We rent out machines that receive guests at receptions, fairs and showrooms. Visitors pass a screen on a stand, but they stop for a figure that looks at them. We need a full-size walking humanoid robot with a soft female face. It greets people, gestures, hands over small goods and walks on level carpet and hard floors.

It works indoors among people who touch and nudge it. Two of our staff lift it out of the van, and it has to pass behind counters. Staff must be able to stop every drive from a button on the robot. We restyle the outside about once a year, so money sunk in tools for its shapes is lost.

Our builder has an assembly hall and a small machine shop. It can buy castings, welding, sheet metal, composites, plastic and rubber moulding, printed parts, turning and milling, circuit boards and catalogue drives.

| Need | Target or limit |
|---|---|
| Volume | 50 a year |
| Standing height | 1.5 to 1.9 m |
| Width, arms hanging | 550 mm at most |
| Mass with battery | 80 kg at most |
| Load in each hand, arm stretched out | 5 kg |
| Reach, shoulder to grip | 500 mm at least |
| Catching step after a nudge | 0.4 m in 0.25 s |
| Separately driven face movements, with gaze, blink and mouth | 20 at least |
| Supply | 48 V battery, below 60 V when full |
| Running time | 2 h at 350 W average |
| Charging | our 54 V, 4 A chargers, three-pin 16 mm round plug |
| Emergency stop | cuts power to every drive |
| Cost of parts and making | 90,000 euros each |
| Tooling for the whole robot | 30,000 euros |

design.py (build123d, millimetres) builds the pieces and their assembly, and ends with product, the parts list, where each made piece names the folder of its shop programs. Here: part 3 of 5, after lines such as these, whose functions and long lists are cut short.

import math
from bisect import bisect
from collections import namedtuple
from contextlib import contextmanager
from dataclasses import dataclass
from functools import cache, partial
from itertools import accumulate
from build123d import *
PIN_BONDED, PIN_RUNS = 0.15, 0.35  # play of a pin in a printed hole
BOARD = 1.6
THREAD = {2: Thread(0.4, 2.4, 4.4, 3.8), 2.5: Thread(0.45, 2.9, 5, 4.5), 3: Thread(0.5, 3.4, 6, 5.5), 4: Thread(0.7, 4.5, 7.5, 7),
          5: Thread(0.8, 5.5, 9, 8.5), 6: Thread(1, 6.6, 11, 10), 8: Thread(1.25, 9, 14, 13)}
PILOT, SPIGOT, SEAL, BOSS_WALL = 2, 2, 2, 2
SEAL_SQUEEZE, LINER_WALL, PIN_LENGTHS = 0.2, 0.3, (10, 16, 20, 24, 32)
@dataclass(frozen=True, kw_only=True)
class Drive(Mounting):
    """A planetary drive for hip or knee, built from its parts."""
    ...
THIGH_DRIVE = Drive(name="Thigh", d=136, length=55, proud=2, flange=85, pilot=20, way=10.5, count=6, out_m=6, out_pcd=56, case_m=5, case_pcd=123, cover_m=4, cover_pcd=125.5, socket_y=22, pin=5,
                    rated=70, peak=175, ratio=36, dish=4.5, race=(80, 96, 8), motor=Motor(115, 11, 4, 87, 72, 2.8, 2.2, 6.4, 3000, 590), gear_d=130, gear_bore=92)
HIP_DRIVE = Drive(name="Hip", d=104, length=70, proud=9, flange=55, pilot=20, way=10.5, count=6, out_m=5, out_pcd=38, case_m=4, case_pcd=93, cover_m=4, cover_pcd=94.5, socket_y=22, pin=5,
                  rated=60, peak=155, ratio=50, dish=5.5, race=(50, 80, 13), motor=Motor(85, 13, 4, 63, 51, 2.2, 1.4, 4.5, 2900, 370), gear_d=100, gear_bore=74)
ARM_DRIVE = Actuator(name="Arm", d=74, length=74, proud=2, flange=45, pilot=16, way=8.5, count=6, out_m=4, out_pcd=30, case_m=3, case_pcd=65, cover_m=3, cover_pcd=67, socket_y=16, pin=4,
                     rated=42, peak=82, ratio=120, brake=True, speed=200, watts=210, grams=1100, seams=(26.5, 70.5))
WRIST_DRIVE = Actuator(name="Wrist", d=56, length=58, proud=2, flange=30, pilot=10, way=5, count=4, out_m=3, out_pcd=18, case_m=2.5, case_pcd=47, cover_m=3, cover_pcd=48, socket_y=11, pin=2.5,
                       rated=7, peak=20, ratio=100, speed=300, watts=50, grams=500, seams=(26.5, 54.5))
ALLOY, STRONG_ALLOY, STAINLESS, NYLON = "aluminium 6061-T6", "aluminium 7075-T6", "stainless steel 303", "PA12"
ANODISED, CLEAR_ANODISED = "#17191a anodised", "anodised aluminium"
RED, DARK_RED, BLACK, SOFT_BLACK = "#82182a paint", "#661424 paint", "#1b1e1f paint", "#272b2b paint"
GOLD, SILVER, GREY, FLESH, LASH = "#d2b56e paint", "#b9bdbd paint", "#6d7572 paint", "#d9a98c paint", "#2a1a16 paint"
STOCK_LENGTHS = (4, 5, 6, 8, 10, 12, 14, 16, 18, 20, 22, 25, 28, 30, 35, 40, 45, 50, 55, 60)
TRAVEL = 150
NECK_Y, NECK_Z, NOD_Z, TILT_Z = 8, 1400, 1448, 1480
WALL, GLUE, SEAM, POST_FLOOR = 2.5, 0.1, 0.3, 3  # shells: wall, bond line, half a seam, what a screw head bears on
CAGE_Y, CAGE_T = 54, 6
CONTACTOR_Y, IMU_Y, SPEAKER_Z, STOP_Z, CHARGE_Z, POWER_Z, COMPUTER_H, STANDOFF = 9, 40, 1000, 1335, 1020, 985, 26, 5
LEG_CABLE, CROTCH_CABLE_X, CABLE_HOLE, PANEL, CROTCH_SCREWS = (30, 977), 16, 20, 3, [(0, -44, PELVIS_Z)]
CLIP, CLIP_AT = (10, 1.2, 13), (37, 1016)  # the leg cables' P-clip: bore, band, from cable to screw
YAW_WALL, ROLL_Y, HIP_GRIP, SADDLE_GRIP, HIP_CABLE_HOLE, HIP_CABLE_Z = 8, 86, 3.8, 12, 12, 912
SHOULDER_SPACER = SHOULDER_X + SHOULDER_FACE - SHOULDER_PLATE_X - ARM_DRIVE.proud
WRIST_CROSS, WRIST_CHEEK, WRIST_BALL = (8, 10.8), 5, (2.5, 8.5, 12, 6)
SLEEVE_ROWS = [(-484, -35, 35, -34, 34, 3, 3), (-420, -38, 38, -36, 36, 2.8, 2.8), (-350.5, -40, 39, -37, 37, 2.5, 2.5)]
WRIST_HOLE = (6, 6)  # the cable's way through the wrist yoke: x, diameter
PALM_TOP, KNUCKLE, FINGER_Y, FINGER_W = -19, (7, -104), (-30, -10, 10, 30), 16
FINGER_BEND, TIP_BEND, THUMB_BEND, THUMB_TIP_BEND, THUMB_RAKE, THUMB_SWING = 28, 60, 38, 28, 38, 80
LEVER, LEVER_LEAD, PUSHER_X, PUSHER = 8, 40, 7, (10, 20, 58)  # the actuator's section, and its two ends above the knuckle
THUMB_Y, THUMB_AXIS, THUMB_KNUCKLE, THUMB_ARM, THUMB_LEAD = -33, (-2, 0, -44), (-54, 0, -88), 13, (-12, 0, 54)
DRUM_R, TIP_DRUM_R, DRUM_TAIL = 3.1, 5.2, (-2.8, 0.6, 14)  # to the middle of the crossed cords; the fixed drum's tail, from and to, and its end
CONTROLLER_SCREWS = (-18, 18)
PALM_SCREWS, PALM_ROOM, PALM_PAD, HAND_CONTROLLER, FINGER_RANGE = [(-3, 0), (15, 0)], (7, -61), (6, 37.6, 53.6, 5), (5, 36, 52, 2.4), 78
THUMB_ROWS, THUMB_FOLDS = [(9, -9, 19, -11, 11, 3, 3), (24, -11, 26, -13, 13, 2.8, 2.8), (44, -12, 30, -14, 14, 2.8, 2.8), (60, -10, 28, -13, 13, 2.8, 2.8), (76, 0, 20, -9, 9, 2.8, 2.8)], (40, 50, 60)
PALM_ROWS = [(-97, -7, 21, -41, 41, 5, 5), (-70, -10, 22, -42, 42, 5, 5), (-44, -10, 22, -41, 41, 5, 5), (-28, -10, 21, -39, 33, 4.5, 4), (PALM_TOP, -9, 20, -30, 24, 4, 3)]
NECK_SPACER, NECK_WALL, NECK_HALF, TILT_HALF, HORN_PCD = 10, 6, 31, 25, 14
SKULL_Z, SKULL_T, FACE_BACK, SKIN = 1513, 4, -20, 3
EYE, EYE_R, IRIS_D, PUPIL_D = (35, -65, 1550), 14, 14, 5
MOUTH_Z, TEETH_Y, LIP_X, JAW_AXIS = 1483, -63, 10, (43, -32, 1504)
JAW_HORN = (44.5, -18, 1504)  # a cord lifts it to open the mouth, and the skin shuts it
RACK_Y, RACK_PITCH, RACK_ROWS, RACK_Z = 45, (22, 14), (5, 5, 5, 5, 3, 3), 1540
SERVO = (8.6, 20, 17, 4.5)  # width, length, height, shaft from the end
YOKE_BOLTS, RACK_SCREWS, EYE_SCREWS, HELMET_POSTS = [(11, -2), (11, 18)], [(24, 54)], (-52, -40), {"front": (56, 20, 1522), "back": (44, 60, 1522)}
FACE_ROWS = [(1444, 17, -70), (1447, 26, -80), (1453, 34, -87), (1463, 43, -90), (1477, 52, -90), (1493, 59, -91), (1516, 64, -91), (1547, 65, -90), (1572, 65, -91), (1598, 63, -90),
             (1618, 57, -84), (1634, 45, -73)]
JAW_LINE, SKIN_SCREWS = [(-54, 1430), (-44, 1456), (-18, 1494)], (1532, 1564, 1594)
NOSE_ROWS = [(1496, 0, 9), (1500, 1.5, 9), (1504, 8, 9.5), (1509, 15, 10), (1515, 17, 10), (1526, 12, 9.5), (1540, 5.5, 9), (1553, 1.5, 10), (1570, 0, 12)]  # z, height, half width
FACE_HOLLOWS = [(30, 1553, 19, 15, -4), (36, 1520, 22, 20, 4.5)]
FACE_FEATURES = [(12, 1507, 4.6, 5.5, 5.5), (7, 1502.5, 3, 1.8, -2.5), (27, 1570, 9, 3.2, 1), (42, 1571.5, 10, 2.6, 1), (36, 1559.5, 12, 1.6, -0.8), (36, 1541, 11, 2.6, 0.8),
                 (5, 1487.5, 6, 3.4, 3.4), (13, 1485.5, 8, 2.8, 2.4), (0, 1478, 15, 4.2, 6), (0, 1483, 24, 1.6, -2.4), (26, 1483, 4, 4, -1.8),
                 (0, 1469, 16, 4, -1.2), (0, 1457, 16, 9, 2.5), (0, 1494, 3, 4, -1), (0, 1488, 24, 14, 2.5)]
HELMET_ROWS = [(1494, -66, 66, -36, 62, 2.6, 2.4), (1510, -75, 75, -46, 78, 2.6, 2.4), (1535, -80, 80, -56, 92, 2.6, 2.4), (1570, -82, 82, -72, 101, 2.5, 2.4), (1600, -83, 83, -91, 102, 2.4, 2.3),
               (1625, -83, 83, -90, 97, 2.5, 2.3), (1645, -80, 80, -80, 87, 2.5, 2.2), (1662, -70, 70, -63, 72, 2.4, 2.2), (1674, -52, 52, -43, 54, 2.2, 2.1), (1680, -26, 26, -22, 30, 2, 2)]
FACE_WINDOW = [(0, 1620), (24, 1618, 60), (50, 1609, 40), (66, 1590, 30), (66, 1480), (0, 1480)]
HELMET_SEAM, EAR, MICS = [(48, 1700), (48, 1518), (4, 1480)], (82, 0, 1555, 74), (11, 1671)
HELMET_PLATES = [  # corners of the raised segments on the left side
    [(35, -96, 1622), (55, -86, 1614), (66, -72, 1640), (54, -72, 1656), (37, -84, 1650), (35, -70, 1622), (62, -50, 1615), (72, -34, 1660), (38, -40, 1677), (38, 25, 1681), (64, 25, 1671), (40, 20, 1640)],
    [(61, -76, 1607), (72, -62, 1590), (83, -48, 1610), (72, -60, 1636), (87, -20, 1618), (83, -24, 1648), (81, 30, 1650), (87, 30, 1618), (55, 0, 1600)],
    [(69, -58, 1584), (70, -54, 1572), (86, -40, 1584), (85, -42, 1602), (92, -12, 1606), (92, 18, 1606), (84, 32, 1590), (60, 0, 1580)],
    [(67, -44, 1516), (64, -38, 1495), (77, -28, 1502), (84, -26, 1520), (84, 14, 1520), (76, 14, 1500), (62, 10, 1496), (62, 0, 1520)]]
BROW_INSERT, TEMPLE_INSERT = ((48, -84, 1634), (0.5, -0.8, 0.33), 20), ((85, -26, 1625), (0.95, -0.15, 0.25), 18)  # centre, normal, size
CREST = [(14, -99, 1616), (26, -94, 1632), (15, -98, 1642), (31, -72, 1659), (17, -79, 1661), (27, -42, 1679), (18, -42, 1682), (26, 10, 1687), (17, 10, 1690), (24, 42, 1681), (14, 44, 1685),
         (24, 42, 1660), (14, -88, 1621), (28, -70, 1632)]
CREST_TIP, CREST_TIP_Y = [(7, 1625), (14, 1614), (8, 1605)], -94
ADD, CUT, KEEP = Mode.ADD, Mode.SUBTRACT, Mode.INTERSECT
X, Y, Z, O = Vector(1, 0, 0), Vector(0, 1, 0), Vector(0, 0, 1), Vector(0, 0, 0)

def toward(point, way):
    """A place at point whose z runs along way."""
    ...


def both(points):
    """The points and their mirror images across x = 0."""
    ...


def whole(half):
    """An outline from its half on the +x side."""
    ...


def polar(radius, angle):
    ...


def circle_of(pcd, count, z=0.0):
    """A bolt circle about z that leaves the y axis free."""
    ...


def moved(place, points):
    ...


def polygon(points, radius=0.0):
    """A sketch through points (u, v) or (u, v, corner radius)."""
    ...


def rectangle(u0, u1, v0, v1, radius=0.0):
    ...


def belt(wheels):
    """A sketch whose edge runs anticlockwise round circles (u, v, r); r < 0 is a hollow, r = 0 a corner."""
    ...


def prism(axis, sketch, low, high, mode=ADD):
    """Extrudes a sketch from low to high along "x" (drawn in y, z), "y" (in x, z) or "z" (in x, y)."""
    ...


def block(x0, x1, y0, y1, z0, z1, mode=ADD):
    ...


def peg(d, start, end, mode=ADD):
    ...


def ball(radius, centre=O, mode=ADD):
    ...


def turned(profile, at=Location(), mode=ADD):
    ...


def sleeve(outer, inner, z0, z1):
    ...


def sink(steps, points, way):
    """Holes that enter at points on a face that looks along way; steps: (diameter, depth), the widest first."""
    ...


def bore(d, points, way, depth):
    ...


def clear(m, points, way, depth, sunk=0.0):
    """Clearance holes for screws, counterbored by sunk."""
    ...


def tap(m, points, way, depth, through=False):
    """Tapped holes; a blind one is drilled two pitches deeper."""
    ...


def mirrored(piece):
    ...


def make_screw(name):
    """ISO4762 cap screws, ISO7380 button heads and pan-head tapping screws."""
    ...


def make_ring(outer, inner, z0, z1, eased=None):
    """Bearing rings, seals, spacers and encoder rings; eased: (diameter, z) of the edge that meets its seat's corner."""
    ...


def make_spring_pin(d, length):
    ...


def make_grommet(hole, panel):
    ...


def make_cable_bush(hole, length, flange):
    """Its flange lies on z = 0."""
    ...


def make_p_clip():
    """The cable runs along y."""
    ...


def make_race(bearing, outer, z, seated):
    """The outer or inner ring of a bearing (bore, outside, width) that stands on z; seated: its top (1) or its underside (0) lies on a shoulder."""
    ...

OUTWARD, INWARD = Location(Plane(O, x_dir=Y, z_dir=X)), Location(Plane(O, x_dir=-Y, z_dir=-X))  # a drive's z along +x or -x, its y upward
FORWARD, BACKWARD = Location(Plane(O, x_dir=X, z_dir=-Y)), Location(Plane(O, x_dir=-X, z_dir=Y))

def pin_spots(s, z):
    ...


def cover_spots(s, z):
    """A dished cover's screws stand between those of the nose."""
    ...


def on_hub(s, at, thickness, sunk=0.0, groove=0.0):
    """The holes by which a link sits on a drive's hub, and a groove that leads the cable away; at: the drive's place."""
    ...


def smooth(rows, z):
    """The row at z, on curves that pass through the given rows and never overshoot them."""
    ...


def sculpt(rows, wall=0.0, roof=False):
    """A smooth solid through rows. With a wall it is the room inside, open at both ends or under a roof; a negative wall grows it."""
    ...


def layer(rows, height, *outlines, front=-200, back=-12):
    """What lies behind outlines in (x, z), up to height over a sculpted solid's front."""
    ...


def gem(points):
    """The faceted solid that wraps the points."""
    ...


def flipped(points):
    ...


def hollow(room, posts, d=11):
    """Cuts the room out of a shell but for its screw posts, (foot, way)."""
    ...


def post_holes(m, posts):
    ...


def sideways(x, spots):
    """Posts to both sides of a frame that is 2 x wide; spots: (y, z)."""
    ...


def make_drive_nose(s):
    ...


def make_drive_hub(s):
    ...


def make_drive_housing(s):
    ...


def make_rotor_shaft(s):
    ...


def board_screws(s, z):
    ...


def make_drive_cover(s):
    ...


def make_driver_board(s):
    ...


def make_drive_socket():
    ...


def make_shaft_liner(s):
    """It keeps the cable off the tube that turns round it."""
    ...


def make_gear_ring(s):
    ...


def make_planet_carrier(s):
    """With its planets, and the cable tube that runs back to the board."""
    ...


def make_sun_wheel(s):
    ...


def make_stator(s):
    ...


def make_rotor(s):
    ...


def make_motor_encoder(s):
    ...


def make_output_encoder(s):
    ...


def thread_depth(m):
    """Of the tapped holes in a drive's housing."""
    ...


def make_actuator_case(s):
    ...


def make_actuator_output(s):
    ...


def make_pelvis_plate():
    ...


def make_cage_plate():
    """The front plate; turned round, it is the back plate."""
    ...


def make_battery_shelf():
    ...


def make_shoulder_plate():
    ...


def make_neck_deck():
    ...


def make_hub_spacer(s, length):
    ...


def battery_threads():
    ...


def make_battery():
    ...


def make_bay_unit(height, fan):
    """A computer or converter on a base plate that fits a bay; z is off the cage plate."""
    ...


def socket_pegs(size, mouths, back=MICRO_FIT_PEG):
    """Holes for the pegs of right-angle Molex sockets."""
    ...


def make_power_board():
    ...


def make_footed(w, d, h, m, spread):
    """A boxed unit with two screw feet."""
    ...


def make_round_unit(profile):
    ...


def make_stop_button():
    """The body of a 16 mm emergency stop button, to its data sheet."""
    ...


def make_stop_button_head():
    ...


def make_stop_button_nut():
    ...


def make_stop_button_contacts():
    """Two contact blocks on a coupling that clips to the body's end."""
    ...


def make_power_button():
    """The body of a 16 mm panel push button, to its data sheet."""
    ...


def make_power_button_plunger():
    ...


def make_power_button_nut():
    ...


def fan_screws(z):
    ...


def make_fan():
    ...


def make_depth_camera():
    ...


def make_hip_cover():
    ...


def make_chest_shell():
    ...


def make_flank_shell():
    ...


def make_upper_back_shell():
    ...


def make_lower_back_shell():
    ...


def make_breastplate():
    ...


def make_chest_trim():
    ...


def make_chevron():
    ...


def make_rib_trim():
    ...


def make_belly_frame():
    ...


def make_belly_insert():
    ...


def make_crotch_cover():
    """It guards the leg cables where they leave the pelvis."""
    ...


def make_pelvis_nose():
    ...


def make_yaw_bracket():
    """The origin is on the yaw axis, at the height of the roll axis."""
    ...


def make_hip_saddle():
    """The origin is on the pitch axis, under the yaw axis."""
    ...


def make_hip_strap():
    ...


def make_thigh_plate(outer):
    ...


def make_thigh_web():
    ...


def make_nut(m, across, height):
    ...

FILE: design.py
def make_forearm_pad():
    rows = [(-499, *SLEEVE_ROWS[0][1:]), *SLEEVE_ROWS]
    with BuildPart() as pad:
        add(layer(rows, 4, [(21, -360, 9), (-21, -360, 9), (-21, -476, 9), (-12, -491, 5), (12, -491, 5), (21, -476, 9)]))
        add(sculpt(rows, -3 * GLUE), mode=CUT)
    return pad.part


# ---------------------------------------------------------------- hands. A digit's origin is its knuckle; it lies along -z and curls toward -x

LEVER_AT = polar(LEVER, LEVER_LEAD)


def make_phalanx(length):
    half = FINGER_W / 2
    with BuildPart() as link:
        prism("y", belt([(0, 0, 6), (-2, -16, 8), (0, -length, 6.5), (1.5, -16, 8.5)]), -half, half)
        fillet(link.edges().filter_by(Plane.XZ), 3.5)
        prism("y", belt([(0, 0, 4), (*LEVER_AT, 3)]), -5, 5)
        for side in (1, -1):
            peg(19, (0, side * 6, 0), (0, side * 12, 0), CUT)  # the palm's lugs
        block(-14, 14, -2, 2, -4, 14, CUT)  # the actuator's head
        block(-12, 12, -3.2, 3.2, -length - 10, 8 - length, CUT)
        bore(3 + PIN_RUNS, [(0, half, 0)], Y, FINGER_W)
        bore(3 + PIN_BONDED, [(0, half, -length)], Y, FINGER_W)
        bore(2 + PIN_BONDED, [(LEVER_AT[0], half, LEVER_AT[1])], Y, FINGER_W)
        block(-4.5, 4.5, -1, 1, -length, 0, CUT)  # the crossed cords' way
    return link.part


def make_fingertip(length):
    with BuildPart() as tip:
        prism("y", belt([(0, -14, 7), (-1, -length, 5.5)]), -7.5, 7.5)
        fillet(tip.edges().filter_by(Plane.XZ), 4.5)
        prism("y", belt([(0, 0, 5.5), (0, -12, 5)]), -3, 3)
        turned(sleeve(13, 2 * TIP_DRUM_R - 0.6, -0.7, 0.7), FORWARD, CUT)  # the cords' groove
        bore(3 + PIN_RUNS, [(0, 3, 0)], Y, 6)
    return tip.part


def make_cord_drum():
    """It stands still on the knuckle's pin, so that the crossed cords curl the tip as the digit bends."""
    x0, x1, end = DRUM_TAIL
    with BuildPart() as drum:
        peg(2 * DRUM_R - 0.6, (0, -1.7, 0), (0, 1.7, 0))
        block(x0 + 0.2, x1, -1.7, 1.7, 0, end)
        bore(3 + PIN_BONDED, [(0, 2, 0)], Y, 4)
    return drum.part


def make_finger_actuator_case():
    side, low, top = PUSHER
    with BuildPart() as case:
        block(PUSHER_X - side / 2, PUSHER_X + side / 2, -side / 2, side / 2, low, top)
        bore(3.05, [(PUSHER_X, 0, low)], -Z, 28)
        bore(2, [(PUSHER_X, 0, top)], Z, 5)
    return case.part


def make_finger_actuator_rod():
    """Its slot is at z = 0."""
    with BuildPart() as rod:
        peg(3, (PUSHER_X, 0, 2), (PUSHER_X, 0, PUSHER[1] + 14))
        prism("y", rectangle(4, 10.6, -2.4, 2.6, 1.2), -1.7, 1.7)
        prism("y", belt([(5.9, 0, 1.03), (8.2, 0, 1.03)]), -2, 2, CUT)
    return rod.part


def digit_seat(at):
    """Cuts a digit's room, the pocket of its actuator and the hole of that one's screw."""
    side, low, top = PUSHER
    with BuildPart(mode=Mode.PRIVATE) as room:
        block(PUSHER_X - side / 2 - 0.1, PUSHER_X + side / 2 + 0.1, -side / 2 - 0.1, side / 2 + 0.1, 0, top)
        prism("y", polygon([(-16, -16), (16, -16), (12.1, 9.5), (-8, 9.5), (-16, 6)]), -6.2, 6.2)
        block(DRUM_TAIL[0] + 0.1, DRUM_TAIL[1] + 0.1, -1.8, 1.8, 0, DRUM_TAIL[2] + 0.5)
    add(at * room.part, mode=CUT)
    clear(2, moved(at, [(PUSHER_X, 0, top + 40)]), at.z_axis.direction, 40, sunk=38)


def finger_at(y):
    return Pos(KNUCKLE[0], y, KNUCKLE[1])


def make_palm():
    (x, z), (tx, _, tz), ty = KNUCKLE, THUMB_AXIS, THUMB_Y
    w, length, height, end = SERVO
    with BuildPart() as palm:
        add(sculpt(PALM_ROWS))
        prism("y", belt([(x, z, 6), (x, z + 9, 7)]), -40, 40)
        for y in FINGER_Y:
            digit_seat(finger_at(y))
            peg(17.6, (x, y - 6.2, z), (x, y + 6.2, z), CUT)
        bore(3 + PIN_BONDED, [(x, 40, z)], Y, 80)
        block(-20, tx + w / 2 + 0.1, ty - end - 0.1, ty + length - end + 0.1, tz, tz + height, CUT)  # the thumb servo's pocket
        block(-20, tx + 7, -60, ty + 11, tz - THUMB_ARM - 0.3, tz, CUT)
        bore(2 + PIN_BONDED, [(tx, ty, tz)], Z, 60)
        clear(2, [(tx, ty + 8, 0)], Z, -tz - height, sunk=-tz - height - 2)
        block(-20, 0, -12, 26, -88, -34, CUT)  # the hand controller's room
        bore(1.7, [(0, PALM_ROOM[0], PALM_ROOM[1] + dz) for dz in CONTROLLER_SCREWS], -X, 7)
        block(-1, 10, -33, 33, -54, -49, CUT)  # the actuators' leads' way
        prism("y", polygon([(9, PALM_TOP), (9, -36), (-1, -46), (-1, -32), (3, -28), (3, PALM_TOP)]), -3, 3, CUT)  # the cable's way
        bore(2.3, [(px, py, PALM_TOP) for px, py in PALM_SCREWS], Z, 10)
    return palm.part


def make_slab(x, y, z, hole):
    """The palm's rubber pad, and the hand's controller under it."""
    with BuildPart() as slab:
        prism("x", rectangle(-y / 2, y / 2, -z / 2, z / 2, 1), -x / 2, x / 2)
        sink([(5, x - BOARD)] * (hole < 5) + [(hole, x)], [(-x / 2, 0, dz) for dz in CONTROLLER_SCREWS], -X)
    return slab.part


def make_hand_back():
    with BuildPart() as back:
        add(sculpt(PALM_ROWS, -1.6))
        prism("y", polygon([(30, -60), (20, -68), (8, -86), (0, -95), (30, -95)]), -60, 60, KEEP)
        add(sculpt(PALM_ROWS, -GLUE), mode=CUT)
    return back.part


THUMB_AT = Pos(*THUMB_KNUCKLE) * Rot(0, THUMB_RAKE, 0) * Rot(0, 0, 180)


def spline_section(play=0.0):
    """A servo's 4 mm shaft with its two flats."""
    with BuildSketch() as shape:
        Circle(2 + play)
        Rectangle(3 + 2 * play, 6, mode=KEEP)
    return shape.sketch


def make_thumb_base():
    tx, ty, tz = THUMB_AXIS
    with BuildPart() as base:
        add(THUMB_AT * sculpt(THUMB_ROWS))
        for z in THUMB_FOLDS:
            add(THUMB_AT * Pos(0, 0, z) * (Box(90, 60, 1.2, mode=Mode.PRIVATE) - Pos(0, 0, -z) * sculpt(THUMB_ROWS, 1)), mode=CUT)
        with BuildPart(mode=Mode.PRIVATE) as lugs:
            prism("y", belt([(0, 0, 6), (2, 12, 7)]), -10, 10)
        add(THUMB_AT * lugs.part)
        peg(25, (tx, ty, 0), (tx, ty, -110), CUT)
        prism("z", belt([(tx, ty, 5.5), (tx - 20, ty, 7)]), tz - THUMB_ARM, tz - 0.5)
        digit_seat(THUMB_AT)
        bore(3 + PIN_BONDED, moved(THUMB_AT, [(0, 10, 0)]), -Y, 20)
        prism("z", Pos(tx, ty) * spline_section(GLUE), tz - 8, tz, CUT)
        bore(2 + PIN_RUNS, [(tx, ty, tz)], Z, THUMB_ARM)
        bore(2.6, moved(THUMB_AT, [THUMB_LEAD]), THUMB_AT.x_axis.direction * -1, 17)  # the actuator's lead's way, out at either side of the arm
        bore(4, moved(THUMB_AT * Pos(0, -8), [THUMB_LEAD]), Y, 16)
    return base.part


def make_servo_case():
    """The shaft is z; the case lies under z = 0."""
    w, length, height, end = SERVO
    with BuildPart() as case:
        block(-w / 2, w / 2, -end, length - end, -height, 0)
        bore(4.05, [O], Z, 5)
        bore(2, [(0, length - end, -height / 2)], Y, 5)
        bore(2, [(0, 8, -height)], -Z, 5)
    return case.part


def make_servo_spline():
    with BuildPart() as spline:
        peg(4, (0, 0, -5), O)
        prism("z", spline_section(), 0, 7)
    return spline.part


SERVO_PULLEY = [(0, -5), (4, -5), (4, 0.5), (12, 0.5), (10.4, 2), (12, 3.5), (0, 3.5)]

# ---------------------------------------------------------------- neck


def horn_spots(at, z):
    return moved(at, circle_of(HORN_PCD, 4, z))


NOD_AT, TILT_AT = Pos(0, NECK_Y, NOD_Z) * OUTWARD, Pos(0, NECK_Y, TILT_Z) * BACKWARD


def make_neck_fork():
    low, far = NECK_Z + NECK_SPACER, NECK_HALF + NECK_WALL
    with BuildPart() as fork:
        prism("x", belt([(NECK_Y, NOD_Z, 13), (NECK_Y - 18, low + NECK_WALL + 2, 0), (NECK_Y - 18, low, 0), (NECK_Y + 18, low, 0), (NECK_Y + 18, low + NECK_WALL + 2, 0)]), -far, far)
        block(-NECK_HALF, NECK_HALF, -30, 50, low + NECK_WALL, 1500, CUT)
        on_hub(WRIST_DRIVE, Pos(0, NECK_Y, low), NECK_WALL, sunk=3)
        clear(3, horn_spots(NOD_AT, far), X, 2 * far)
    return fork.part


def make_neck_servo_case():
    with BuildPart() as case:
        prism("x", rectangle(NECK_Y - 22, NECK_Y + 22, NOD_Z - 17, TILT_Z + 14, 9), 3 - NECK_HALF, NECK_HALF - 3)
        for side in (1, -1):
            prism("y", polygon([(side * 16, TILT_Z + 15), (side * 29, TILT_Z + 15), (side * 29, TILT_Z + 6)]), -30, 50, CUT)
        peg(20.1, (-40, NECK_Y, NOD_Z), (40, NECK_Y, NOD_Z), CUT)
        peg(20.1, (0, -40, TILT_Z), (0, 50, TILT_Z), CUT)
    return case.part


def make_neck_servo_horn(half):
    with BuildPart() as horn:
        turned([(0, -half), (23, -half), (23, 2.8 - half), (20, 2.8 - half), (20, half - 2.8), (23, half - 2.8), (23, half), (0, half)])
        for side in (1, -1):
            bore(3, circle_of(HORN_PCD, 4, side * half), Z * side, 7)
    return horn.part


def make_head_yoke():
    wall, far = NECK_WALL - 1, TILT_HALF + NECK_WALL - 1
    with BuildPart() as yoke:
        prism("y", belt([(0, TILT_Z, 12), (16, SKULL_Z - wall - 2, 0), (16, SKULL_Z, 0), (-16, SKULL_Z, 0), (-16, SKULL_Z - wall - 2, 0)]), NECK_Y - far, NECK_Y + far)
        block(-30, 30, NECK_Y - TILT_HALF, NECK_Y + TILT_HALF, 1400, SKULL_Z - wall, CUT)
        clear(3, horn_spots(TILT_AT, far), Y, 2 * far)
        tap(4, both([(x, y, SKULL_Z) for x, y in YOKE_BOLTS]), Z, wall, through=True)
    return yoke.part


# ---------------------------------------------------------------- face


def swelling(x, z, features):
    return sum(h * math.exp(-(((x - at) / w) ** 2) - ((z - level) / t) ** 2) for u, level, w, t, h in features for at in {u, -u})

def face_half(z, depth=0.0):
    return smooth(FACE_ROWS, z - depth * max(1470 - z, 0) / (1470 - FACE_ROWS[0][0]))[1:]


def face_y(x, z, depth=0.0):
    """The face's surface, or the smooth one that lies depth under it."""
    half, front = face_half(z, depth)
    u = min(abs(x) / (half - depth), 1)
    power = 2.2 + 0.5 * min((z - FACE_ROWS[0][0]) / 90, 1)
    lift = swelling(x, z, FACE_HOLLOWS)
    if depth:
        return FACE_BACK + (front + depth - lift - FACE_BACK) * (1 - u**power) ** (1 / power)
    _, height, width = smooth(NOSE_ROWS, min(max(z, NOSE_ROWS[0][0]), NOSE_ROWS[-1][0]))
    y = FACE_BACK + (front - lift - FACE_BACK) * (1 - u**power) ** (1 / power)
    across, up, lid = abs(x) - EYE[0], z - EYE[2], EYE_R + 4
    y += (EYE[1] - lid + (across**2 + up**2) / (2 * lid) - y) * math.exp(-(((across / 18) ** 2 + (up / 11) ** 2) ** 1.5))  # the lids wrap the eyeballs
    return y - height * math.exp(-abs(x / width) ** 2.2) - swelling(x, z, FACE_FEATURES)


@cache
def face_solid(depth=0.0, past=0.0):
    """All that lies behind the face, or behind the surface depth under it; past: how far it runs out at the back and the top."""
    low, top = FACE_ROWS[0][0] + depth, FACE_ROWS[-1][0]
    rows, across = (24, 10) if depth else (84, 26)
    wires = []
    for k in range(rows + 1):
        t = k / rows
        z = low + (top - low) * (t - 0.075 * math.sin(math.pi * t) * (1 - t) * 4)
        half = face_half(z, depth)[0] - depth
        xs = [half * math.sin(math.pi / 2 * (0.55 * u + 0.45 * u**3 + 0.25 * u * u * u * (1 - u * u) * 2)) for u in (i / across for i in range(-across, across + 1))]
        points = [Vector(x, face_y(x, z, depth), z + past * (k == rows)) for x in xs]
        ends = [points[-1], points[-1] + Y * (1 + past), points[0] + Y * (1 + past), points[0]]
        wires.append(Wire([Edge.make_spline(points, parameters=list(range(len(points)))), *(Edge.make_line(a, b) for a, b in zip(ends, ends[1:]))]))
    return Solid.make_loft(wires)


def face_openings():
    """The eyes' openings and the lips' slit, as prisms along y."""
    x, _, z = EYE
    with BuildPart() as openings:
        for side in (1, -1):
            with BuildSketch() as almond:
                with BuildLine():
                    ThreePointArc((side * (x - 14.5), z - 2), (side * x, z + 6), (side * (x + 14.5), z + 1))
                    ThreePointArc((side * (x + 14.5), z + 1), (side * x, z - 5.5), (side * (x - 14.5), z - 2))
                make_face()
                fillet(almond.vertices(), 0.8)
            prism("y", almond.sketch, -130, -60)
        prism("y", belt([(-23, MOUTH_Z, 0.5), (23, MOUTH_Z, 0.5)]), -130, -60)
    return openings.part


def eye_patch(x, more):
    """Where the skin is thick, round an eye."""
    return belt([(x, EYE[2], 18 + more), (0.74 * x, EYE[2], 15 + more)])


@cache
def face_room():
    """What the skin leaves free behind it."""
    with BuildPart() as room:
        add(face_solid(SKIN, 1))
        for x, y, z in both([EYE]):
            prism("y", eye_patch(x, 0), y - 40, y - 9.6, CUT)
            ball(EYE_R + 1.8, (x, y, z))
    return room.part


def skin_screws():
    """They clamp the skin's rim to the skull, under the helmet."""
    return [(round(face_half(z)[0]) - 1, FACE_BACK - 5, z) for z in SKIN_SCREWS]


def under_jaw_line():
    prism("x", polygon([*JAW_LINE, (0, JAW_LINE[-1][1]), (0, 1430)]), -80, 80, CUT)


def make_face_skin():
    with BuildPart() as skin:
        add(face_solid())
        add(face_room(), mode=CUT)
        add(face_openings(), mode=CUT)
        under_jaw_line()
        for x, y, z in both(skin_screws()):
            prism("x", belt([(y, z, 1.2), (0, z, 1.2)]), x - 6, x + 6, CUT)
            prism("x", belt([(y, z, 2.6), (0, z, 2.6)]), *sorted((x, 2 * x)), CUT)
    return skin.part


# Cords are bonded to the skin and draw it along slots in the skull: name, x, z, and the slot's run in x and z
ANCHORS = [("upper lip", 0, 1493, 0, 6), *((f"{hand} {name}", side * x, z, side * dx, dz) for hand, side in (("left", 1), ("right", -1)) for name, x, z, dx, dz in (
    ("upper lip", 13, 1493, 0, 6), ("lower lip", LIP_X, 1474, 0, 0), ("smile", 27, 1493, 3, 5), ("lip corner", 27, 1474, 0, 0), ("inner brow", 16, 1573, 0, 6), ("outer brow", 42, 1575, 0, 6),
    ("cheek", 38, 1521, 3, 5), ("nose", 14, 1522, 0, 6)))]


def make_skull():
    top, (jx, jy, jz) = SKULL_Z + SKULL_T, JAW_AXIS
    with BuildPart() as skull:
        add(face_solid(SKIN + GLUE, -0.5))
        with BuildPart(mode=Mode.PRIVATE) as room:
            add(face_solid(SKIN + WALL, 2))
            block(-80, 80, -58, 0, SKULL_Z, top, CUT)
            block(-80, 80, -120, -66, 1480, MOUTH_Z + 7, CUT)  # palate
            for x, y, z in both(skin_screws()):
                peg(7, (0.84 * x, y, z), (2 * x, y, z), CUT)
        add(room.part, mode=CUT)
        block(-80, 80, -120, 0, 1400, MOUTH_Z + 5, CUT)
        block(-80, 80, -60, 0, 1400, SKULL_Z, CUT)
        prism("z", polygon(whole([(56, FACE_BACK - 2), (56, 40), (44, 54), (44, 65), (20, 72)])), SKULL_Z, top)
        for centre in both([EYE]):
            prism("y", eye_patch(centre[0], 0.5), centre[1] - 40, centre[1] - 4, CUT)
            ball(EYE_R + 3.5, centre, CUT)
        for side in (1, -1):
            prism("x", belt([(jy, jz, 4.5), (jy + 7, SKULL_Z + 1, 0), (jy - 7, SKULL_Z + 1, 0)]), *sorted((side * (jx - 9), side * (jx - 0.3))))
            bore(2.3, [(side * (jx - 0.3), jy, jz)], X * side, 9)
            for x, y, z in HELMET_POSTS.values():
                block(*sorted((side * (x - 11), side * x)), y - 5, y + 5, SKULL_Z + 1, z + 5)
                bore(2.3, [(side * x, y, z)], X * side, 11)
            clear(2, [(side * EYE_POST_X, y, SKULL_Z) for y in EYE_SCREWS], -Z, SKULL_T)
        for x, y, z in both(skin_screws()):
            bore(1.7, [(x, y, z)], X * math.copysign(1, x), 14)
        clear(4, both([(x, y, top) for x, y in YOKE_BOLTS]), Z, SKULL_T)
        clear(3, both([(x, y, top) for x, y in RACK_SCREWS]), Z, SKULL_T)
        bore(12, [(0, 60, top)], Z, SKULL_T)
        for x0, x1 in ((-28, -9.5), (9.5, 28)):
            prism("z", rectangle(x0, x1, -50, -30, 4), SKULL_Z, top, CUT)  # the lip cords' way
        for _, x, z, dx, dz in ANCHORS:
            if dz:
                prism("y", belt([(x, z, 1.5), (x + dx, z + dz, 1.5)]), -120, -62, CUT)
        sink([(5, 1), (3, SKULL_T)], [(*JAW_HORN[:2], top)], Z)  # the jaw cord's way
    return skull.part


def make_jaw():
    jx, jy, jz = JAW_AXIS
    with BuildPart() as jaw:
        add(face_solid(SKIN + 0.6, -0.5))
        with BuildPart(mode=Mode.PRIVATE) as room:
            add(face_solid(SKIN + WALL + 1, 2))
            block(-80, 80, -120, 0, 1466, 1470, CUT)
        add(room.part, mode=CUT)
        prism("x", polygon([(-120, 1470), (-44, 1470), (-44, 1462), (-60, 1430), (-120, 1430)]), -80, 80, KEEP)
        for side in (1, -1):
            prism("x", belt([(jy, jz, 5), (-45, 1486, 4)]), *sorted((side * jx, side * (jx + 3))))
            prism("x", belt([(jy, jz, 4.5), (*JAW_HORN[1:], 3)]), *sorted((side * jx, side * (jx + 3))))
            bore(1.2, [(side * (jx + 3), *JAW_HORN[1:])], X * side, 3)
            add(gem([(side * x, y, z) for x, y, z in ((jx, -49, 1487), (jx + 3, -49, 1487), (jx, -41, 1487), (jx + 3, -41, 1487), (30, -56, 1467), (35, -56, 1467), (31, -46, 1467), (37, -46, 1467))]))
            bore(3.05, [(side * (jx + 3), jy, jz)], X * side, 3)
    return jaw.part


def make_teeth():  # an arch of ten teeth on z = 0
    with BuildPart() as teeth:
        turned(sleeve(40, 30, 0, 8.5))
        block(-30, 30, -4, 30, 0, 9, CUT)
        for k in range(-4, 5):
            with Locations(Rot(0, 0, k * 16) * Pos(0, -20, 7)):
                Box(0.8, 2, 8, mode=CUT)
        for x in (LIP_X, -LIP_X):
            block(x - 1, x + 1, -30, 0, 0, 2, CUT)  # the lip cords' way
    return teeth.part



EYE_POST_X = 4.3
EYE_HUBS = {"post": (-32.4, -29), "lower": (-28.8, -25.8), "upper": (-25.6, -22.6), "cradle": (-22.4, -15)}


def make_eyeball():
    with BuildPart() as eyeball:
        ball(EYE_R)
        block(-20, 20, 4, 20, -20, 20, CUT)
        block(-20, 20, -3.6, 20, -2.7, 2.7, CUT)
        sink([(IRIS_D + 0.1, 4), (PUPIL_D + 0.1, 12)], [(0, -EYE_R, 0)], -Y)
        bore(2 + PIN_BONDED, [(0, 0, EYE_R)], Z, 2 * EYE_R)
    return eyeball.part


def make_iris():
    with BuildPart() as iris:
        ball(EYE_R)
        peg(IRIS_D, (0, 4 - EYE_R, 0), (0, -20, 0), KEEP)
        bore(PUPIL_D + 0.1, [(0, -EYE_R, 0)], -Y, 5)
    return iris.part


def make_eye_cradle():
    x0, x1 = EYE_HUBS["cradle"]
    with BuildPart() as cradle:
        peg(6, (x0, 0, 0), (x1, 0, 0))
        prism("z", polygon([(x0, 0), (x0 + 4, 0), (x0 + 4, 11, 2), (-2, 11, 1), (-2, 0), (2, 0), (2, 15, 2), (x0, 15, 3)]), -2.5, 2.5)
        block(x0, x0 + 4, 4, 8, -12, 0)  # the wire's horn
        peg(6, (0, 0, -2.5), (0, 0, 2.5))
        bore(2 + PIN_RUNS, [(0, 0, 2.5)], Z, 5)
        bore(1.7, [(x0, 0, 0)], -X, x1 - x0)
    return cradle.part


def make_eyelid(which):
    (x0, x1), (start, sweep) = EYE_HUBS[which], (105, 59) if which == "upper" else (202, 42)
    with BuildPart() as lid:
        with BuildSketch(Plane.XY.rotated((start, 0, 0))):
            Circle(EYE_R + 1.4)
            Polygon((x0, 0), (x0, 9), (-11, 9), (-11, 0), align=None)
            Circle(EYE_R + 0.4, mode=CUT)
            Polygon((x1, -1), (x1, 7.2), (0, 7.2), (0, -1), align=None, mode=CUT)
            Polygon((-40, 1.5), (-40, 20), (12.5, 20), (12.5, 1.5), align=None, mode=KEEP)
        revolve(axis=Axis.X, revolution_arc=sweep)
        peg(6, (x0, 0, 0), (x1, 0, 0))
        bore(2.3, [(x1, 0, 0)], X, x1 - x0)
    return lid.part


def make_eye_post():
    """About its own middle plane."""
    low = SKULL_Z + SKULL_T - EYE[2]
    spots = [y - EYE[1] for y in EYE_SCREWS]
    with BuildPart() as post:
        prism("x", belt([(0, 0, 4), (spots[0] - 3, low + 5, 0), (spots[1] + 3, low + 5, 0)]), -1.7, 1.7)
        block(-3, 3, spots[0] - 4, spots[1] + 4, low, low + 8)
        bore(2.3, [(2, 0, 0)], X, 4)
        bore(1.7, [(0, y, low) for y in spots], -Z, 7)
    return post.part


def rack_places():
    """Each face servo lies with its tail on the rack and its pulley toward +x."""
    w, length, height, end = SERVO
    return [Pos((k - (count - 1) / 2) * RACK_PITCH[0] + height / 2 - 1, RACK_Y - length + end, RACK_Z + row * RACK_PITCH[1]) * Location(Plane(O, x_dir=-Z, z_dir=X))
            for row, count in enumerate(RACK_ROWS) for k in range(count)]


def servo_tails(y):
    return [(p.position.X - SERVO[2] / 2, y, p.position.Z) for p in rack_places()]


FACE_BOARD, FACE_INLET, FACE_BOARD_Z = (72, 66), (0, -33), 1575
SERVO_SOCKETS, NECK_SERVO_SOCKET = [((k % 6 - 2.5) * 11.4, 20 - k // 6 * 7) for k in range(sum(RACK_ROWS))], (0, 28)
FACE_BOARD_AT = Pos(0, RACK_Y + 9, FACE_BOARD_Z) * BACKWARD
FACE_BOARD_SCREWS = both([(22, RACK_Y + 9, FACE_BOARD_Z + dz) for dz in (-28, 28)])


def make_servo_rack():
    low = SKULL_Z + SKULL_T
    with BuildPart() as rack:
        prism("y", polygon(whole([(44, low), (44, 1530), (56, 1533), (56, 1590), (36, 1618)])), RACK_Y - 2, RACK_Y + 3)
        for x, _, z in servo_tails(0):
            block(x - SERVO[2] / 2 - 0.1, x + SERVO[2] / 2 + 0.1, RACK_Y - 3, RACK_Y, z - SERVO[0] / 2 - 0.1, z + SERVO[0] / 2 + 0.1, CUT)
            block(x + 3, x + 8, RACK_Y - 3, RACK_Y + 3, z - 1.5, z + 1.5, CUT)  # for the lead and its plug
        for x, y in both(RACK_SCREWS):
            block(x - 4, x + 4, RACK_Y, y + 4, low, low + 12)
            bore(2.3, [(x, y, low)], -Z, 11)
        for x, y, z in FACE_BOARD_SCREWS:
            peg(6, (x, RACK_Y + 1, z), (x, y, z))
        bore(1.7, FACE_BOARD_SCREWS, Y, 7)
        clear(2, servo_tails(RACK_Y + 3), Y, 3)
        bore(12, [(0, RACK_Y + 3, 1526)], Y, 5)
    return rack.part


def make_face_board():
    with BuildPart() as board:
        Box(*FACE_BOARD, BOARD, align=(Align.CENTER, Align.CENTER, Align.MIN))
        bore(2.4, [(x, z - FACE_BOARD_Z, BOARD) for x, _, z in FACE_BOARD_SCREWS], Z, BOARD)
        socket_pegs(FACE_BOARD, [FACE_INLET])
    return board.part


# ---------------------------------------------------------------- helmet


def helmet_posts(which):
    x, *spot = HELMET_POSTS[which]
    return sideways(x, [spot])


def insert_places(insert):
    centre, normal, _ = insert
    normal = Vector(normal).normalized()
    return [Location(Plane((s * centre[0], *centre[1:]), x_dir=Vector(-normal.Y, s * normal.X, 0), z_dir=(s * normal.X, normal.Y, normal.Z))) for s in (1, -1)]


@cache
def helmet_shell():
    posts = helmet_posts("front") + helmet_posts("back")
    with BuildPart() as shell:
        add(sculpt(HELMET_ROWS))
        for plate in HELMET_PLATES:
            add([gem(plate), gem(flipped(plate))])
        x, y, z, d = EAR
        peg(d, (-x, y, z), (x, y, z))
        for side in (1, -1):
            peg(d + 0.4, (side * x, y, z), (side * 120, y, z), CUT)
        hollow(sculpt(HELMET_ROWS, WALL, roof=True), posts, 9)
        peg(38, (0, *MICS), (0, MICS[0], 1678.5))
        prism("y", polygon(whole(FACE_WINDOW[1:-1])), -130, FACE_BACK + 4, CUT)
        for insert in (BROW_INSERT, TEMPLE_INSERT):
            for at in insert_places(insert):
                with Locations(at * Pos(0, 0, -1)):
                    Box(insert[2] + 0.2, insert[2] + 0.2, 20, align=(Align.CENTER, Align.CENTER, Align.MIN), mode=CUT)
        post_holes(3, posts)
        bore(2, both([(12, 0, 1700), (12, 22, 1700)]), Z, 40)  # the microphones' ducts
    return shell.part


def make_helmet(front):
    gap = -SEAM if front else SEAM
    with BuildPart() as half:
        add(helmet_shell())
        prism("x", polygon([*((y + gap, z) for y, z in HELMET_SEAM), (200, 1480), (200, 1700)]), -120, 120, CUT if front else KEEP)
    return half.part


def make_ear_pod():
    """On its own axis z, with y upward."""
    d = EAR[3]
    with BuildPart() as pod:
        turned([(0, 2.5), (d - 24, 2.5), (d - 24, 0), (d, 0), (d, 4), (d - 4, 9), (d - 14, 13), (d - 28, 15), (d - 30, 13.5), (d - 34, 13.5), (d - 36, 15), (0, 15)])
        sink([(7, 12), (4, 14)], both([(*polar(d / 2 - 6, -25), 20)]), Z)
    return pod.part


def make_helmet_insert(size):
    with BuildPart() as insert:
        add(gem([(x * w, y * w, z) for w, z in ((size / 2, -1), (size / 2, 2), (size / 2 - 1.5, 4)) for x in (1, -1) for y in (1, -1)]))
        for k in range(4):
            block(-5.5, 5.5, k * 3 - 5.5, k * 3 - 3.7, 2.5, 5, CUT)
    return insert.part


def make_crest():
    with BuildPart() as crest:
        add(gem(both(CREST)))
        add(Pos(0, -GLUE, 2 * GLUE) * sculpt(HELMET_ROWS), mode=CUT)
        prism("y", polygon(whole([(x + 0.2, z + 0.2) for x, z in CREST_TIP])), -130, CREST_TIP_Y, CUT)
        block(-40, 40, -70, 60, 1600, 1630, CUT)
        turned(sleeve(20, 16, -1.2, 10), toward((0, -86, 1654), (0, -0.72, 0.7)), CUT)
        for side in (1, -1):
            add(gem([(side * x, y, z) for x, y, z in ((4, -97, 1628), (12, -97, 1636), (5, -96, 1636), (4, -110, 1628), (12, -110, 1636), (5, -110, 1636))]), mode=CUT)
        bore(2, both([(12, 0, 1700), (12, 22, 1700)]), Z, 40)
    return crest.part


def make_crest_tip():
    with BuildPart() as tip:
        add(gem(both([p for x, z in CREST_TIP for p in ((x, CREST_TIP_Y, z), (x, CREST_TIP_Y - 5, z), (x - 2.5, CREST_TIP_Y - 8, 1615 + (z - 1615) * 0.7))])))
    return tip.part

# ---------------------------------------------------------------- the record of the assembly

PIECES, SHAPES, PLACES, EVEN_IN_Y = {}, {}, {}, set()
BODIES, JOINS, JOINTS, LOOPS, COUPLES, MOTORS, CABLES, TOOLS, BENDS = {"torso": []}, [], [], [], [], [], [], [], []
ORDER = [[]]


def made(name, maker, material, finish, *sizes, handed=False, **more):
    """Lists a made piece; a handed one is listed as a left and a right piece."""
    for title, right in ((f"Left {name.lower()}", False), (f"Right {name.lower()}", True)) if handed else ((name, False),):
        PIECES[title] = {"folder": title.lower().replace(" ", "_"), "material": material, "finish": finish, **more}
        SHAPES[title] = lambda right=right: mirrored(maker(*sizes)) if right else maker(*sizes)


def bought(name, maker, sold_as, material, finish, grams, *sizes, **more):
    PIECES[name] = {"bought": sold_as, "material": material, "finish": finish, "grams": round(grams, 1), **more}
    SHAPES[name] = lambda: maker(*sizes)


def tapped(m, points, way, depth):
    """The tapped holes of a bought unit."""
    return [{"male": False, "d": m, "pitch": THREAD[m].pitch, "from": list(Vector(p)), "to": list(Vector(p) - Vector(way) * depth)} for p in points]


def copies(name):
    shape = SHAPES[name]()
    return [place * shape for place in PLACES[name]]


class Frame:
    """A place on the robot's left side; with side = -1 it stands for its mirror image on the right.
    A piece that serves on both sides is symmetric about x = 0, or about y = 0 if it is in EVEN_IN_Y."""

    def __init__(self, side=1, at=Location()):
        self.side, self.at, self.hand = side, at, "left" if side > 0 else "right"

    def __mul__(self, place):
        return Frame(self.side, self.at * place)

    def point(self, p=O):
        v = (self.at * Pos(*p)).position
        return Vector(self.side * v.X, v.Y, v.Z)

    def way(self, v):
        return (self.point(v) - self.point()).normalized()

    def copy(self, piece, body):
        piece = piece if piece in PIECES else f"{self.hand.title()} {piece.lower()}"
        across = self.way(X) * (1 if piece in EVEN_IN_Y else self.side)
        PLACES.setdefault(piece, []).append(Location(Plane(self.point(), x_dir=across, z_dir=self.way(Z))))
        BODIES.setdefault(body, []).append(name := f"{piece}-{len(PLACES[piece])}")
        return name

    def step(self, way, *names, travel=TRAVEL):
        ORDER[-1].append({"put": list(names), "from": self.way(way), "travel": travel})
        return names

    def put(self, piece, body, way, join=None, to=None, travel=TRAVEL):
        (name,) = self.step(way, self.copy(piece, body), travel=travel)
        if join:
            JOINS.append([name, to, join])
        return name

    def screws(self, size, body, points, way, sunk=0.0):
        """Screws whose heads bear at points; size is "M4x12" for a cap screw, or a full name. In metal they take medium threadlocker."""
        name = size if " " in size else f"ISO4762 {size}"
        title = "Screw " + name.replace("ISO4762 ", "").replace("ISO7380", "button").replace("TAPPING", "tapping")
        PIECES[title], SHAPES[title] = {"bought": name, "finish": "blackened steel"}, lambda: make_screw(name)
        return self.step(way, *((self * toward(p, way)).copy(title, body) for p in points), travel=float(name.split("x")[-1]) + 2 + sunk)

    @contextmanager
    def group(self, name, way, travel=TRAVEL):
        """What is put inside is built aside, and then brought in as one."""
        ORDER.append([])
        yield
        steps = ORDER.pop()
        ORDER[-1].append({"group": name, "steps": steps})
        self.step(way, "@" + name, travel=travel)

    def joint(self, name, on, moves, axis, span=None, at=O, kind="hinge", **more):
        sense = 1 if kind == "slide" else self.side
        JOINTS.append({"name": name, "type": kind, "on": on, "moves": moves, "at": self.point(at), "axis": self.way(axis) * sense, **({"range": list(span)} if span else {}), **more})

    def loop(self, first, second, at, axis, **more):
        LOOPS.append({"between": [first, second], "at": self.point(at), "axis": self.way(axis), **more})


def cable(d, *stops, finish="black rubber"):
    """A cable through stops: (frame, body, point, direction)."""
    CABLES.append({"d": d, "finish": finish, "through": [[body, f.point(p), f.way(way)] for f, body, p, way in stops]})


def cord(*stops):
    cable(0.6, *stops, finish="stainless steel")


def steel_grams(outer, inner, width, fill=1.0):
    return math.pi / 4 * (outer**2 - inner**2) * width * 0.00785 * fill


def list_bearing(name, sold_as, size, z, seated):
    sold_as, grams = f"{sold_as} {size[0]} x {size[1]} x {size[2]}", steel_grams(size[1], size[0], size[2], 0.85)
    bought(f"{name} outer ring", make_race, sold_as, "bearing steel", "ground steel", 0.58 * grams, size, True, z, seated)
    bought(f"{name} inner ring", make_race, sold_as, "bearing steel", "ground steel", 0.42 * grams, size, False, z, seated)


def list_drive(s):
    n, m = s.name, s.motor
    made(f"{n} drive nose", make_drive_nose, ALLOY, ANODISED, s)
    made(f"{n} drive hub", make_drive_hub, STRONG_ALLOY, ANODISED, s)
    made(f"{n} drive housing", make_drive_housing, ALLOY, ANODISED, s)
    made(f"{n} drive cover", make_drive_cover, ALLOY, ANODISED, s)
    made(f"{n} rotor shaft", make_rotor_shaft, STRONG_ALLOY, "aluminium", s)
    made(f"{n} driver board", make_driver_board, "FR4", "green", s)
    gears = f"planetary reducer, compound planet set {s.gear_d} x {s.gear} with cable tube, {s.ratio} to 1, {s.peak} N m peak"
    ring, output, plug = gear_names(s)
    bought(ring, make_gear_ring, gears, "alloy steel", "grey steel", steel_grams(s.gear_d, s.gear_bore, s.gear, 0.9), s)
    bought(output, make_planet_carrier, gears, "alloy steel", "bright steel", steel_grams(s.race[0], s.way, s.race[2]) + steel_grams(s.gear_bore, s.sun, 5), s,
           threads=tapped(s.out_m, circle_of(s.out_pcd, s.count, s.hub_z), Z, s.hub_z - s.race_z + 2))
    bought(plug, make_sun_wheel, gears, "bearing steel", "bright steel", steel_grams(s.sun, s.bearing[0], 5), s)
    motor = f"frameless torque motor {m.d} x {m.stack}, bore {m.bore}, {m.torque} N m, 48 V, with thermistor"
    bought(f"{n} motor stator", make_stator, motor, "laminated silicon steel, copper", "copper", 0.72 * m.grams, s)
    bought(f"{n} motor rotor", make_rotor, motor, "steel ring with neodymium magnets", "nickel", 0.28 * m.grams, s)
    list_bearing(f"{n} output bearing", "crossed roller bearing", s.race, s.race_z, 1)
    list_bearing(f"{n} rotor bearing", "double-row ball bearing", s.bearing, s.bearing_z, 0)
    bought(f"{n} lip seal", make_ring, f"lip seal {s.flange} x {s.flange + 2 * SEAL} x 2", "rubber NBR", "black rubber", s.flange / 30, s.flange + 2 * SEAL + SEAL_SQUEEZE, s.flange - 2 * SEAL_SQUEEZE,
           s.race_top + 0.3, s.race_top + 2.3)
    bought(f"{n} shaft liner", make_shaft_liner, f"flanged nylon cable bush {s.way - 0.2:g} x {s.length + PILOT}", "PA6", "black plastic", s.way * s.length / 800, s)
    bought(f"{n} motor encoder", make_motor_encoder, f"magnetic encoder ring, {n.lower()} motor, 14 bit", "ferrite", "dark grey", 3.5, s)
    bought(f"{n} output encoder", make_output_encoder, f"magnetic encoder ring {s.tube + 4}, absolute 17 bit", "ferrite", "dark grey", s.tube / 14, s)


def gear_names(s):
    return [f"{s.name} {part}" for part in ("ring gear", "planet carrier", "sun wheel")]


def list_actuator(s):
    sold_as = (f"hollow-shaft joint actuator {s.d} x {s.length}, 48 V {s.watts} W, strain wave {s.ratio} to 1, {s.rated} N m rated and {s.peak} N m peak, "
               f"with crossed roller bearing, {'brake, ' * s.brake}two encoders and CAN driver")
    bought(f"{s.name} drive", make_actuator_case, sold_as, "aluminium, steel, copper", ANODISED, 0.85 * s.grams, s,
           threads=tapped(s.case_m, circle_of(s.case_pcd, s.count, -s.proud), Z, thread_depth(s.case_m)) + tapped(s.cover_m, cover_spots(s, -s.length), -Z, thread_depth(s.cover_m)))
    bought(f"{s.name} drive output", make_actuator_output, sold_as, "alloy steel", "blackened steel", 0.15 * s.grams, s, threads=tapped(s.out_m, circle_of(s.out_pcd, s.count), Z, thread_depth(s.out_m)))


def screw_size(m, grip, thread):
    """The longest stock cap screw that passes grip and takes no more than thread."""
    return f"M{m}x{max(n for n in STOCK_LENGTHS if n <= grip + thread)}"


def case_screws(f, s, body, plate=0.0):
    """They hold a drive by its nose to a plate, if there is one; in a built drive they clamp nose and gear ring to the housing as well."""
    z = plate - s.proud if plate else -s.proud - s.case_m - 0.2
    grip = z - s.gear_z if isinstance(s, Drive) else plate
    f.screws(screw_size(s.case_m, grip, 2.6 * s.case_m - 1.5 * THREAD[s.case_m].pitch), body, circle_of(s.case_pcd, s.count, z), Z)


def cover_screws(f, s, body, plate=0.0, head="ISO4762"):
    """They hold a bought drive by its cover to a bracket; in a built drive they clamp the cover to the housing."""
    grip = plate + s.cover if isinstance(s, Drive) else plate
    f.screws(f"{head} {screw_size(s.cover_m, grip, thread_depth(s.cover_m) - 1.5 * THREAD[s.cover_m].pitch)}", body, cover_spots(s, s.rim_z - plate), -Z)


def output_screws(f, s, body, plate):
    """They hold a link to a drive's output; in a built drive they clamp hub and bearing ring to the planet carrier as well."""
    grip, thread = (plate - s.hub_z, s.hub_z - s.race_z + 2) if isinstance(s, Drive) else (plate, thread_depth(s.out_m) - THREAD[s.out_m].pitch)
    f.screws(screw_size(s.out_m, grip, thread), body, circle_of(s.out_pcd, s.count, plate), Z)


def output_pins(f, s, body, hub, spacer=0.0):
    """They reach from the drive's output, through a spacer if there is one, 4 or more into the link."""
    length = min(n for n in PIN_LENGTHS if n >= spacer + 4 - s.pin_z)
    name = f"Spring pin {s.pin}x{length}"
    bought(name, make_spring_pin, f"slotted spring pin ISO 8752 {s.pin} x {length}, heavy duty", "spring steel", "blackened steel", steel_grams(s.pin, 0.6 * s.pin, length), s.pin, length)
    for spot in pin_spots(s, s.pin_z):
        (f * Pos(*spot)).put(name, body, Z, "press", hub, travel=length)


def fit_drive(f, s, joint, on, moves, span, way, held="nose", turn=0.0, sense=1, serves=None, hood=None):
    """Builds a drive at frame f, its output turned by turn; brings it in from way, lists its joint and its rotor's, and gives its nose."""
    n, rotor, (ring, output, plug), out = s.name, f"{joint} rotor", gear_names(s), f * Rot(0, 0, turn)
    with f.group(f"{joint} drive", way):
        housing = f.put(f"{n} drive housing", on, Z)
        outer, inner = f.step(Z, f.copy(f"{n} rotor bearing outer ring", on), f.copy(f"{n} rotor bearing inner ring", rotor))
        stator = f.put(f"{n} motor stator", on, -Z, "glue", housing)
        with f.group(f"{joint} rotor", -Z):
            shaft = f.put(f"{n} rotor shaft", rotor, Z)
            magnets = f.put(f"{n} motor rotor", rotor, Z, "glue", shaft)
        JOINS.extend([[outer, housing, "glue"], [inner, shaft, "press"]])
        f.put(f"{n} motor encoder", rotor, -Z, "glue", shaft)
        plug = f.put(plug, rotor, Z, "glue", shaft)
        output = out.put(output, moves, Z)
        f.put(f"{n} output encoder", moves, -Z, "glue", output)
        f.put(ring, on, Z)
        with f.group(f"{joint} nose", Z):
            nose = f.put(f"{n} drive nose", on, Z)
            outer, inner = f.step(-Z, f.copy(f"{n} output bearing outer ring", on), f.copy(f"{n} output bearing inner ring", moves))
            JOINS.append([outer, nose, "press"])
            f.put(f"{n} lip seal", on, Z, "press", nose)
            hub = out.put(f"{n} drive hub", moves, Z, "press", inner)
        output_pins(out, s, moves, hub)
        with f.group(f"{joint} cover", -Z):
            cover = f.put(f"{n} drive cover", on, Z)
            with f.group(f"{joint} board", Z):
                board = (f * Pos(0, 0, s.board_z)).put(f"{n} driver board", on, Z)
                (f * Pos(0, s.socket_y, s.board_z)).put("Drive socket", on, -Z, "solder", board)
            f.screws("M2x5", on, board_screws(s, s.board_z + BOARD), Z)
        f.put(f"{n} shaft liner", on, -Z, "glue", cover)
        if hood:
            f.put(hood, on, -Z)
        cover_screws(f, s, on, POST_FLOOR * bool(hood), "ISO7380")
        if held != "nose":
            case_screws(f, s, on)
    f.joint(joint, on, moves, Z * sense, span)
    f.joint(rotor, on, rotor, Z * sense)
    COUPLES.append({"follows": rotor, "drive": joint, "ratio": s.ratio, "between": [plug, output], "unit": True})
    MOTORS.append({"joint": joint, "by": [stator, magnets], "rated": s.rated, "peak": s.peak, "speed": s.speed, "brake": s.brake, **(serves or {})})
    return nose


def fit_actuator(f, s, joint, on, moves, span, way, turn=0.0, sense=1, serves=None, spacer=0.0):
    """Brings a bought drive in from way to frame f, its output turned by turn, and lists its joint."""
    out = f * Rot(0, 0, turn)
    with f.group(f"{joint} drive", way):
        case, output = f.step(Z, f.copy(f"{s.name} drive", on), out.copy(f"{s.name} drive output", moves))
        output_pins(out, s, moves, output, spacer)
    f.joint(joint, on, moves, Z * sense, span)
    MOTORS.append({"joint": joint, "by": [case, output], "rated": s.rated, "peak": s.peak, "speed": s.speed, "brake": s.brake, **(serves or {})})


# ---------------------------------------------------------------- the list of pieces

list_drive(THIGH_DRIVE)
list_drive(HIP_DRIVE)
list_actuator(ARM_DRIVE)
list_actuator(WRIST_DRIVE)
bought("Drive socket", make_drive_socket, "keyed board socket, 2 power and 2 signal pins, 60 V 20 A", "PA6", "black plastic", 0.3)

made("Pelvis plate", make_pelvis_plate, ALLOY, ANODISED)
made("Cage plate", make_cage_plate, ALLOY, ANODISED)
made("Battery shelf", make_battery_shelf, ALLOY, ANODISED)
made("Shoulder plate", make_shoulder_plate, ALLOY, ANODISED)
made("Neck deck", make_neck_deck, ALLOY, ANODISED)
made("Shoulder spacer", make_hub_spacer, ALLOY, ANODISED, ARM_DRIVE, SHOULDER_SPACER)
made("Neck spacer", make_hub_spacer, ALLOY, ANODISED, WRIST_DRIVE, NECK_SPACER)
made("Power board", make_power_board, "FR4", "green")
made("Chest shell", make_chest_shell, NYLON, BLACK)
made("Flank shell", make_flank_shell, NYLON, BLACK)
made("Upper back shell", make_upper_back_shell, NYLON, BLACK)
made("Lower back shell", make_lower_back_shell, NYLON, BLACK)
made("Breastplate", make_breastplate, NYLON, RED)
made("Chest trim", make_chest_trim, NYLON, GOLD)
made("Chevron", make_chevron, NYLON, RED)
made("Rib trim", make_rib_trim, NYLON, GOLD, handed=True)
made("Belly frame", make_belly_frame, NYLON, RED)
made("Belly insert", make_belly_insert, NYLON, BLACK)
made("Pelvis nose", make_pelvis_nose, NYLON, RED)
made("Hip cover", make_hip_cover, NYLON, BLACK)
made("Crotch cover", make_crotch_cover, NYLON, BLACK)
bought("Battery", make_battery, "lithium-ion battery 48 V 20 Ah, 936 Wh, 13 x 4 cells 21700, 54 V full, 80 A peak, with switched protection board, thermistor and 60 A fuse", "lithium cells in an aluminium case", "dark blue plastic", 5000,
       threads=tapped(5, battery_threads(), Y, 10))
bought("Contactor", make_footed, "DC contactor 60 V 100 A, coil 48 V 2 W", "PA6, copper", "black plastic", 110, 40, 36, 28, 4, 26)
bought("Inertial unit", make_footed, "inertial measurement unit, 9 axes, 12 V 0.5 W, CAN", "aluminium", "red paint", 20, 26, 24, 12, 3, 18)
bought("Converter", make_bay_unit, "twin DC-DC converter with current limit, 48 V to 12 V 15 A and 48 V to 7.4 V 8 A", "aluminium", "aluminium", 380, 22, False)
bought("Computer", make_bay_unit, "embedded computer 12 V 40 W with heat sink, CAN, Ethernet, wireless LAN and 5G", "aluminium", "dark grey paint", 430, COMPUTER_H, True,
       threads=tapped(3, fan_screws(COMPUTER_H - 8), Z, 9))
bought("Fan", make_fan, "fan 60 x 15, 12 V 2 W", "PBT-GF30", "black plastic", 35)
bought("Board spacer", make_ring, f"spacer 6 x 3.2 x {STANDOFF}", "PA6", "white plastic", 0.1, 6, 3.2, 0, STANDOFF)
for title, hole, panel in (("Cage grommet", CABLE_HOLE, CAGE_T), ("Hip grommet", HIP_CABLE_HOLE, YAW_WALL)):
    bought(title, make_grommet, f"rubber grommet for a {hole} mm hole, {panel} mm panel", "rubber", "black rubber", hole / 15, hole, panel)
for title, hole, length, flange in (("Neck cable bush", WRIST_DRIVE.way, NECK_SPACER - 1, NECK_WALL - PILOT + 0.5), ("Wrist cable bush", WRIST_HOLE[1], WRIST_CHEEK, 0.5)):
    bought(title, make_cable_bush, f"flanged nylon cable bush for a {hole:g} mm hole, {length} long", "PA6", "black plastic", 0.1, hole, length, flange)

bought("P-clip", make_p_clip, f"nylon P-clip {CLIP[0]} mm, 10 wide, M4, black", "PA6", "black plastic", 0.8)
bought("Speaker", make_round_unit, "speaker 50 mm, 4 ohm 5 W", "steel, paper, ferrite", "black plastic", 55, [(0, -22), (28, -22), (28, -10), (42, 0), (50, 0), (50, 3), (42, 3), (14, -4), (0, -2)])
PANEL_THREAD = [{"male": True, "d": 16, "pitch": 1, "from": [0, 0, 0], "to": [0, 0, -9.5]}]
for title, maker, finish, grams, more in (
        ("Stop button", make_stop_button, "black plastic", 5, {"threads": [{"male": True, "d": 16, "pitch": 1, "from": [0, 0, -9.5], "to": [0, 0, -0.5]}]}),
        ("Stop button head", make_stop_button_head, "red plastic", 6, {}),
        ("Stop button nut", make_stop_button_nut, "grey plastic", 1.5, {"threads": [{"male": False, "d": 16, "pitch": 1, "from": [0, 0, -5.9], "to": [0, 0, -2]}]}),
        ("Stop button contacts", make_stop_button_contacts, "grey plastic", 5, {})):
    bought(title, maker, "emergency stop button 16 mm, 30 mm head, twist release, 2 NC", "PA6", finish, grams, **more)
for title, maker, material, finish, grams, more in (
        ("Power button", make_power_button, "stainless steel 304", "stainless steel", 13.7, {"threads": [{"male": True, "d": 16, "pitch": 1, "from": [0, 0, 0], "to": [0, 0, -15]}]}),
        ("Power button plunger", make_power_button_plunger, "stainless steel 304", "stainless steel", 2.3, {}),
        ("Power button nut", make_power_button_nut, "nickel brass", "nickel", 2.4, {"threads": [{"male": False, "d": 16, "pitch": 1, "from": [0, 0, -2], "to": [0, 0, -5]}]})):
    bought(title, maker, "panel push button 16 mm, latching, flush, 3 A", material, finish, grams, **more)
bought("Charging socket", make_round_unit, "keyed circular panel socket GX16, 3 pins, 60 V 7 A", "zinc alloy", "nickel", 18,
       [(0, -16), (14, -16), (14, -9.5), (16, -9.5), (16, 0), (19, 0), (19, 2), (15, 2), (15, 7), (12, 7), (12, -4), (0, -4)], threads=PANEL_THREAD)
bought("Panel nut", make_nut, "panel nut M16 x 1", "brass", "nickel", 3, 16, 19, 3, threads=[{"male": False, "d": 16, "pitch": 1, "from": [0, 0, 0], "to": [0, 0, 3]}])
bought("Collar camera", make_round_unit, "colour camera module with M12 lens, USB 5 V 1 W", "aluminium, glass", "black plastic", 5, [(0, -17), (17, -17), (17, -11), (12, -11), (12, 0), (8, 0), (7, -1.5), (0, -0.8)])
bought("Depth camera", make_depth_camera, "stereo depth camera 80 x 14 x 18, USB 5 V 2 W", "aluminium, glass", "#55585a paint", 35)

made("Yaw bracket", make_yaw_bracket, STRONG_ALLOY, ANODISED)
made("Hip saddle", make_hip_saddle, ALLOY, ANODISED)
made("Hip strap", make_hip_strap, ALLOY, ANODISED)
made("Inner thigh plate", make_thigh_plate, STRONG_ALLOY, ANODISED, False)
made("Outer thigh plate", make_thigh_plate, STRONG_ALLOY, ANODISED, True)
made("Thigh web", make_thigh_web, ALLOY, ANODISED)
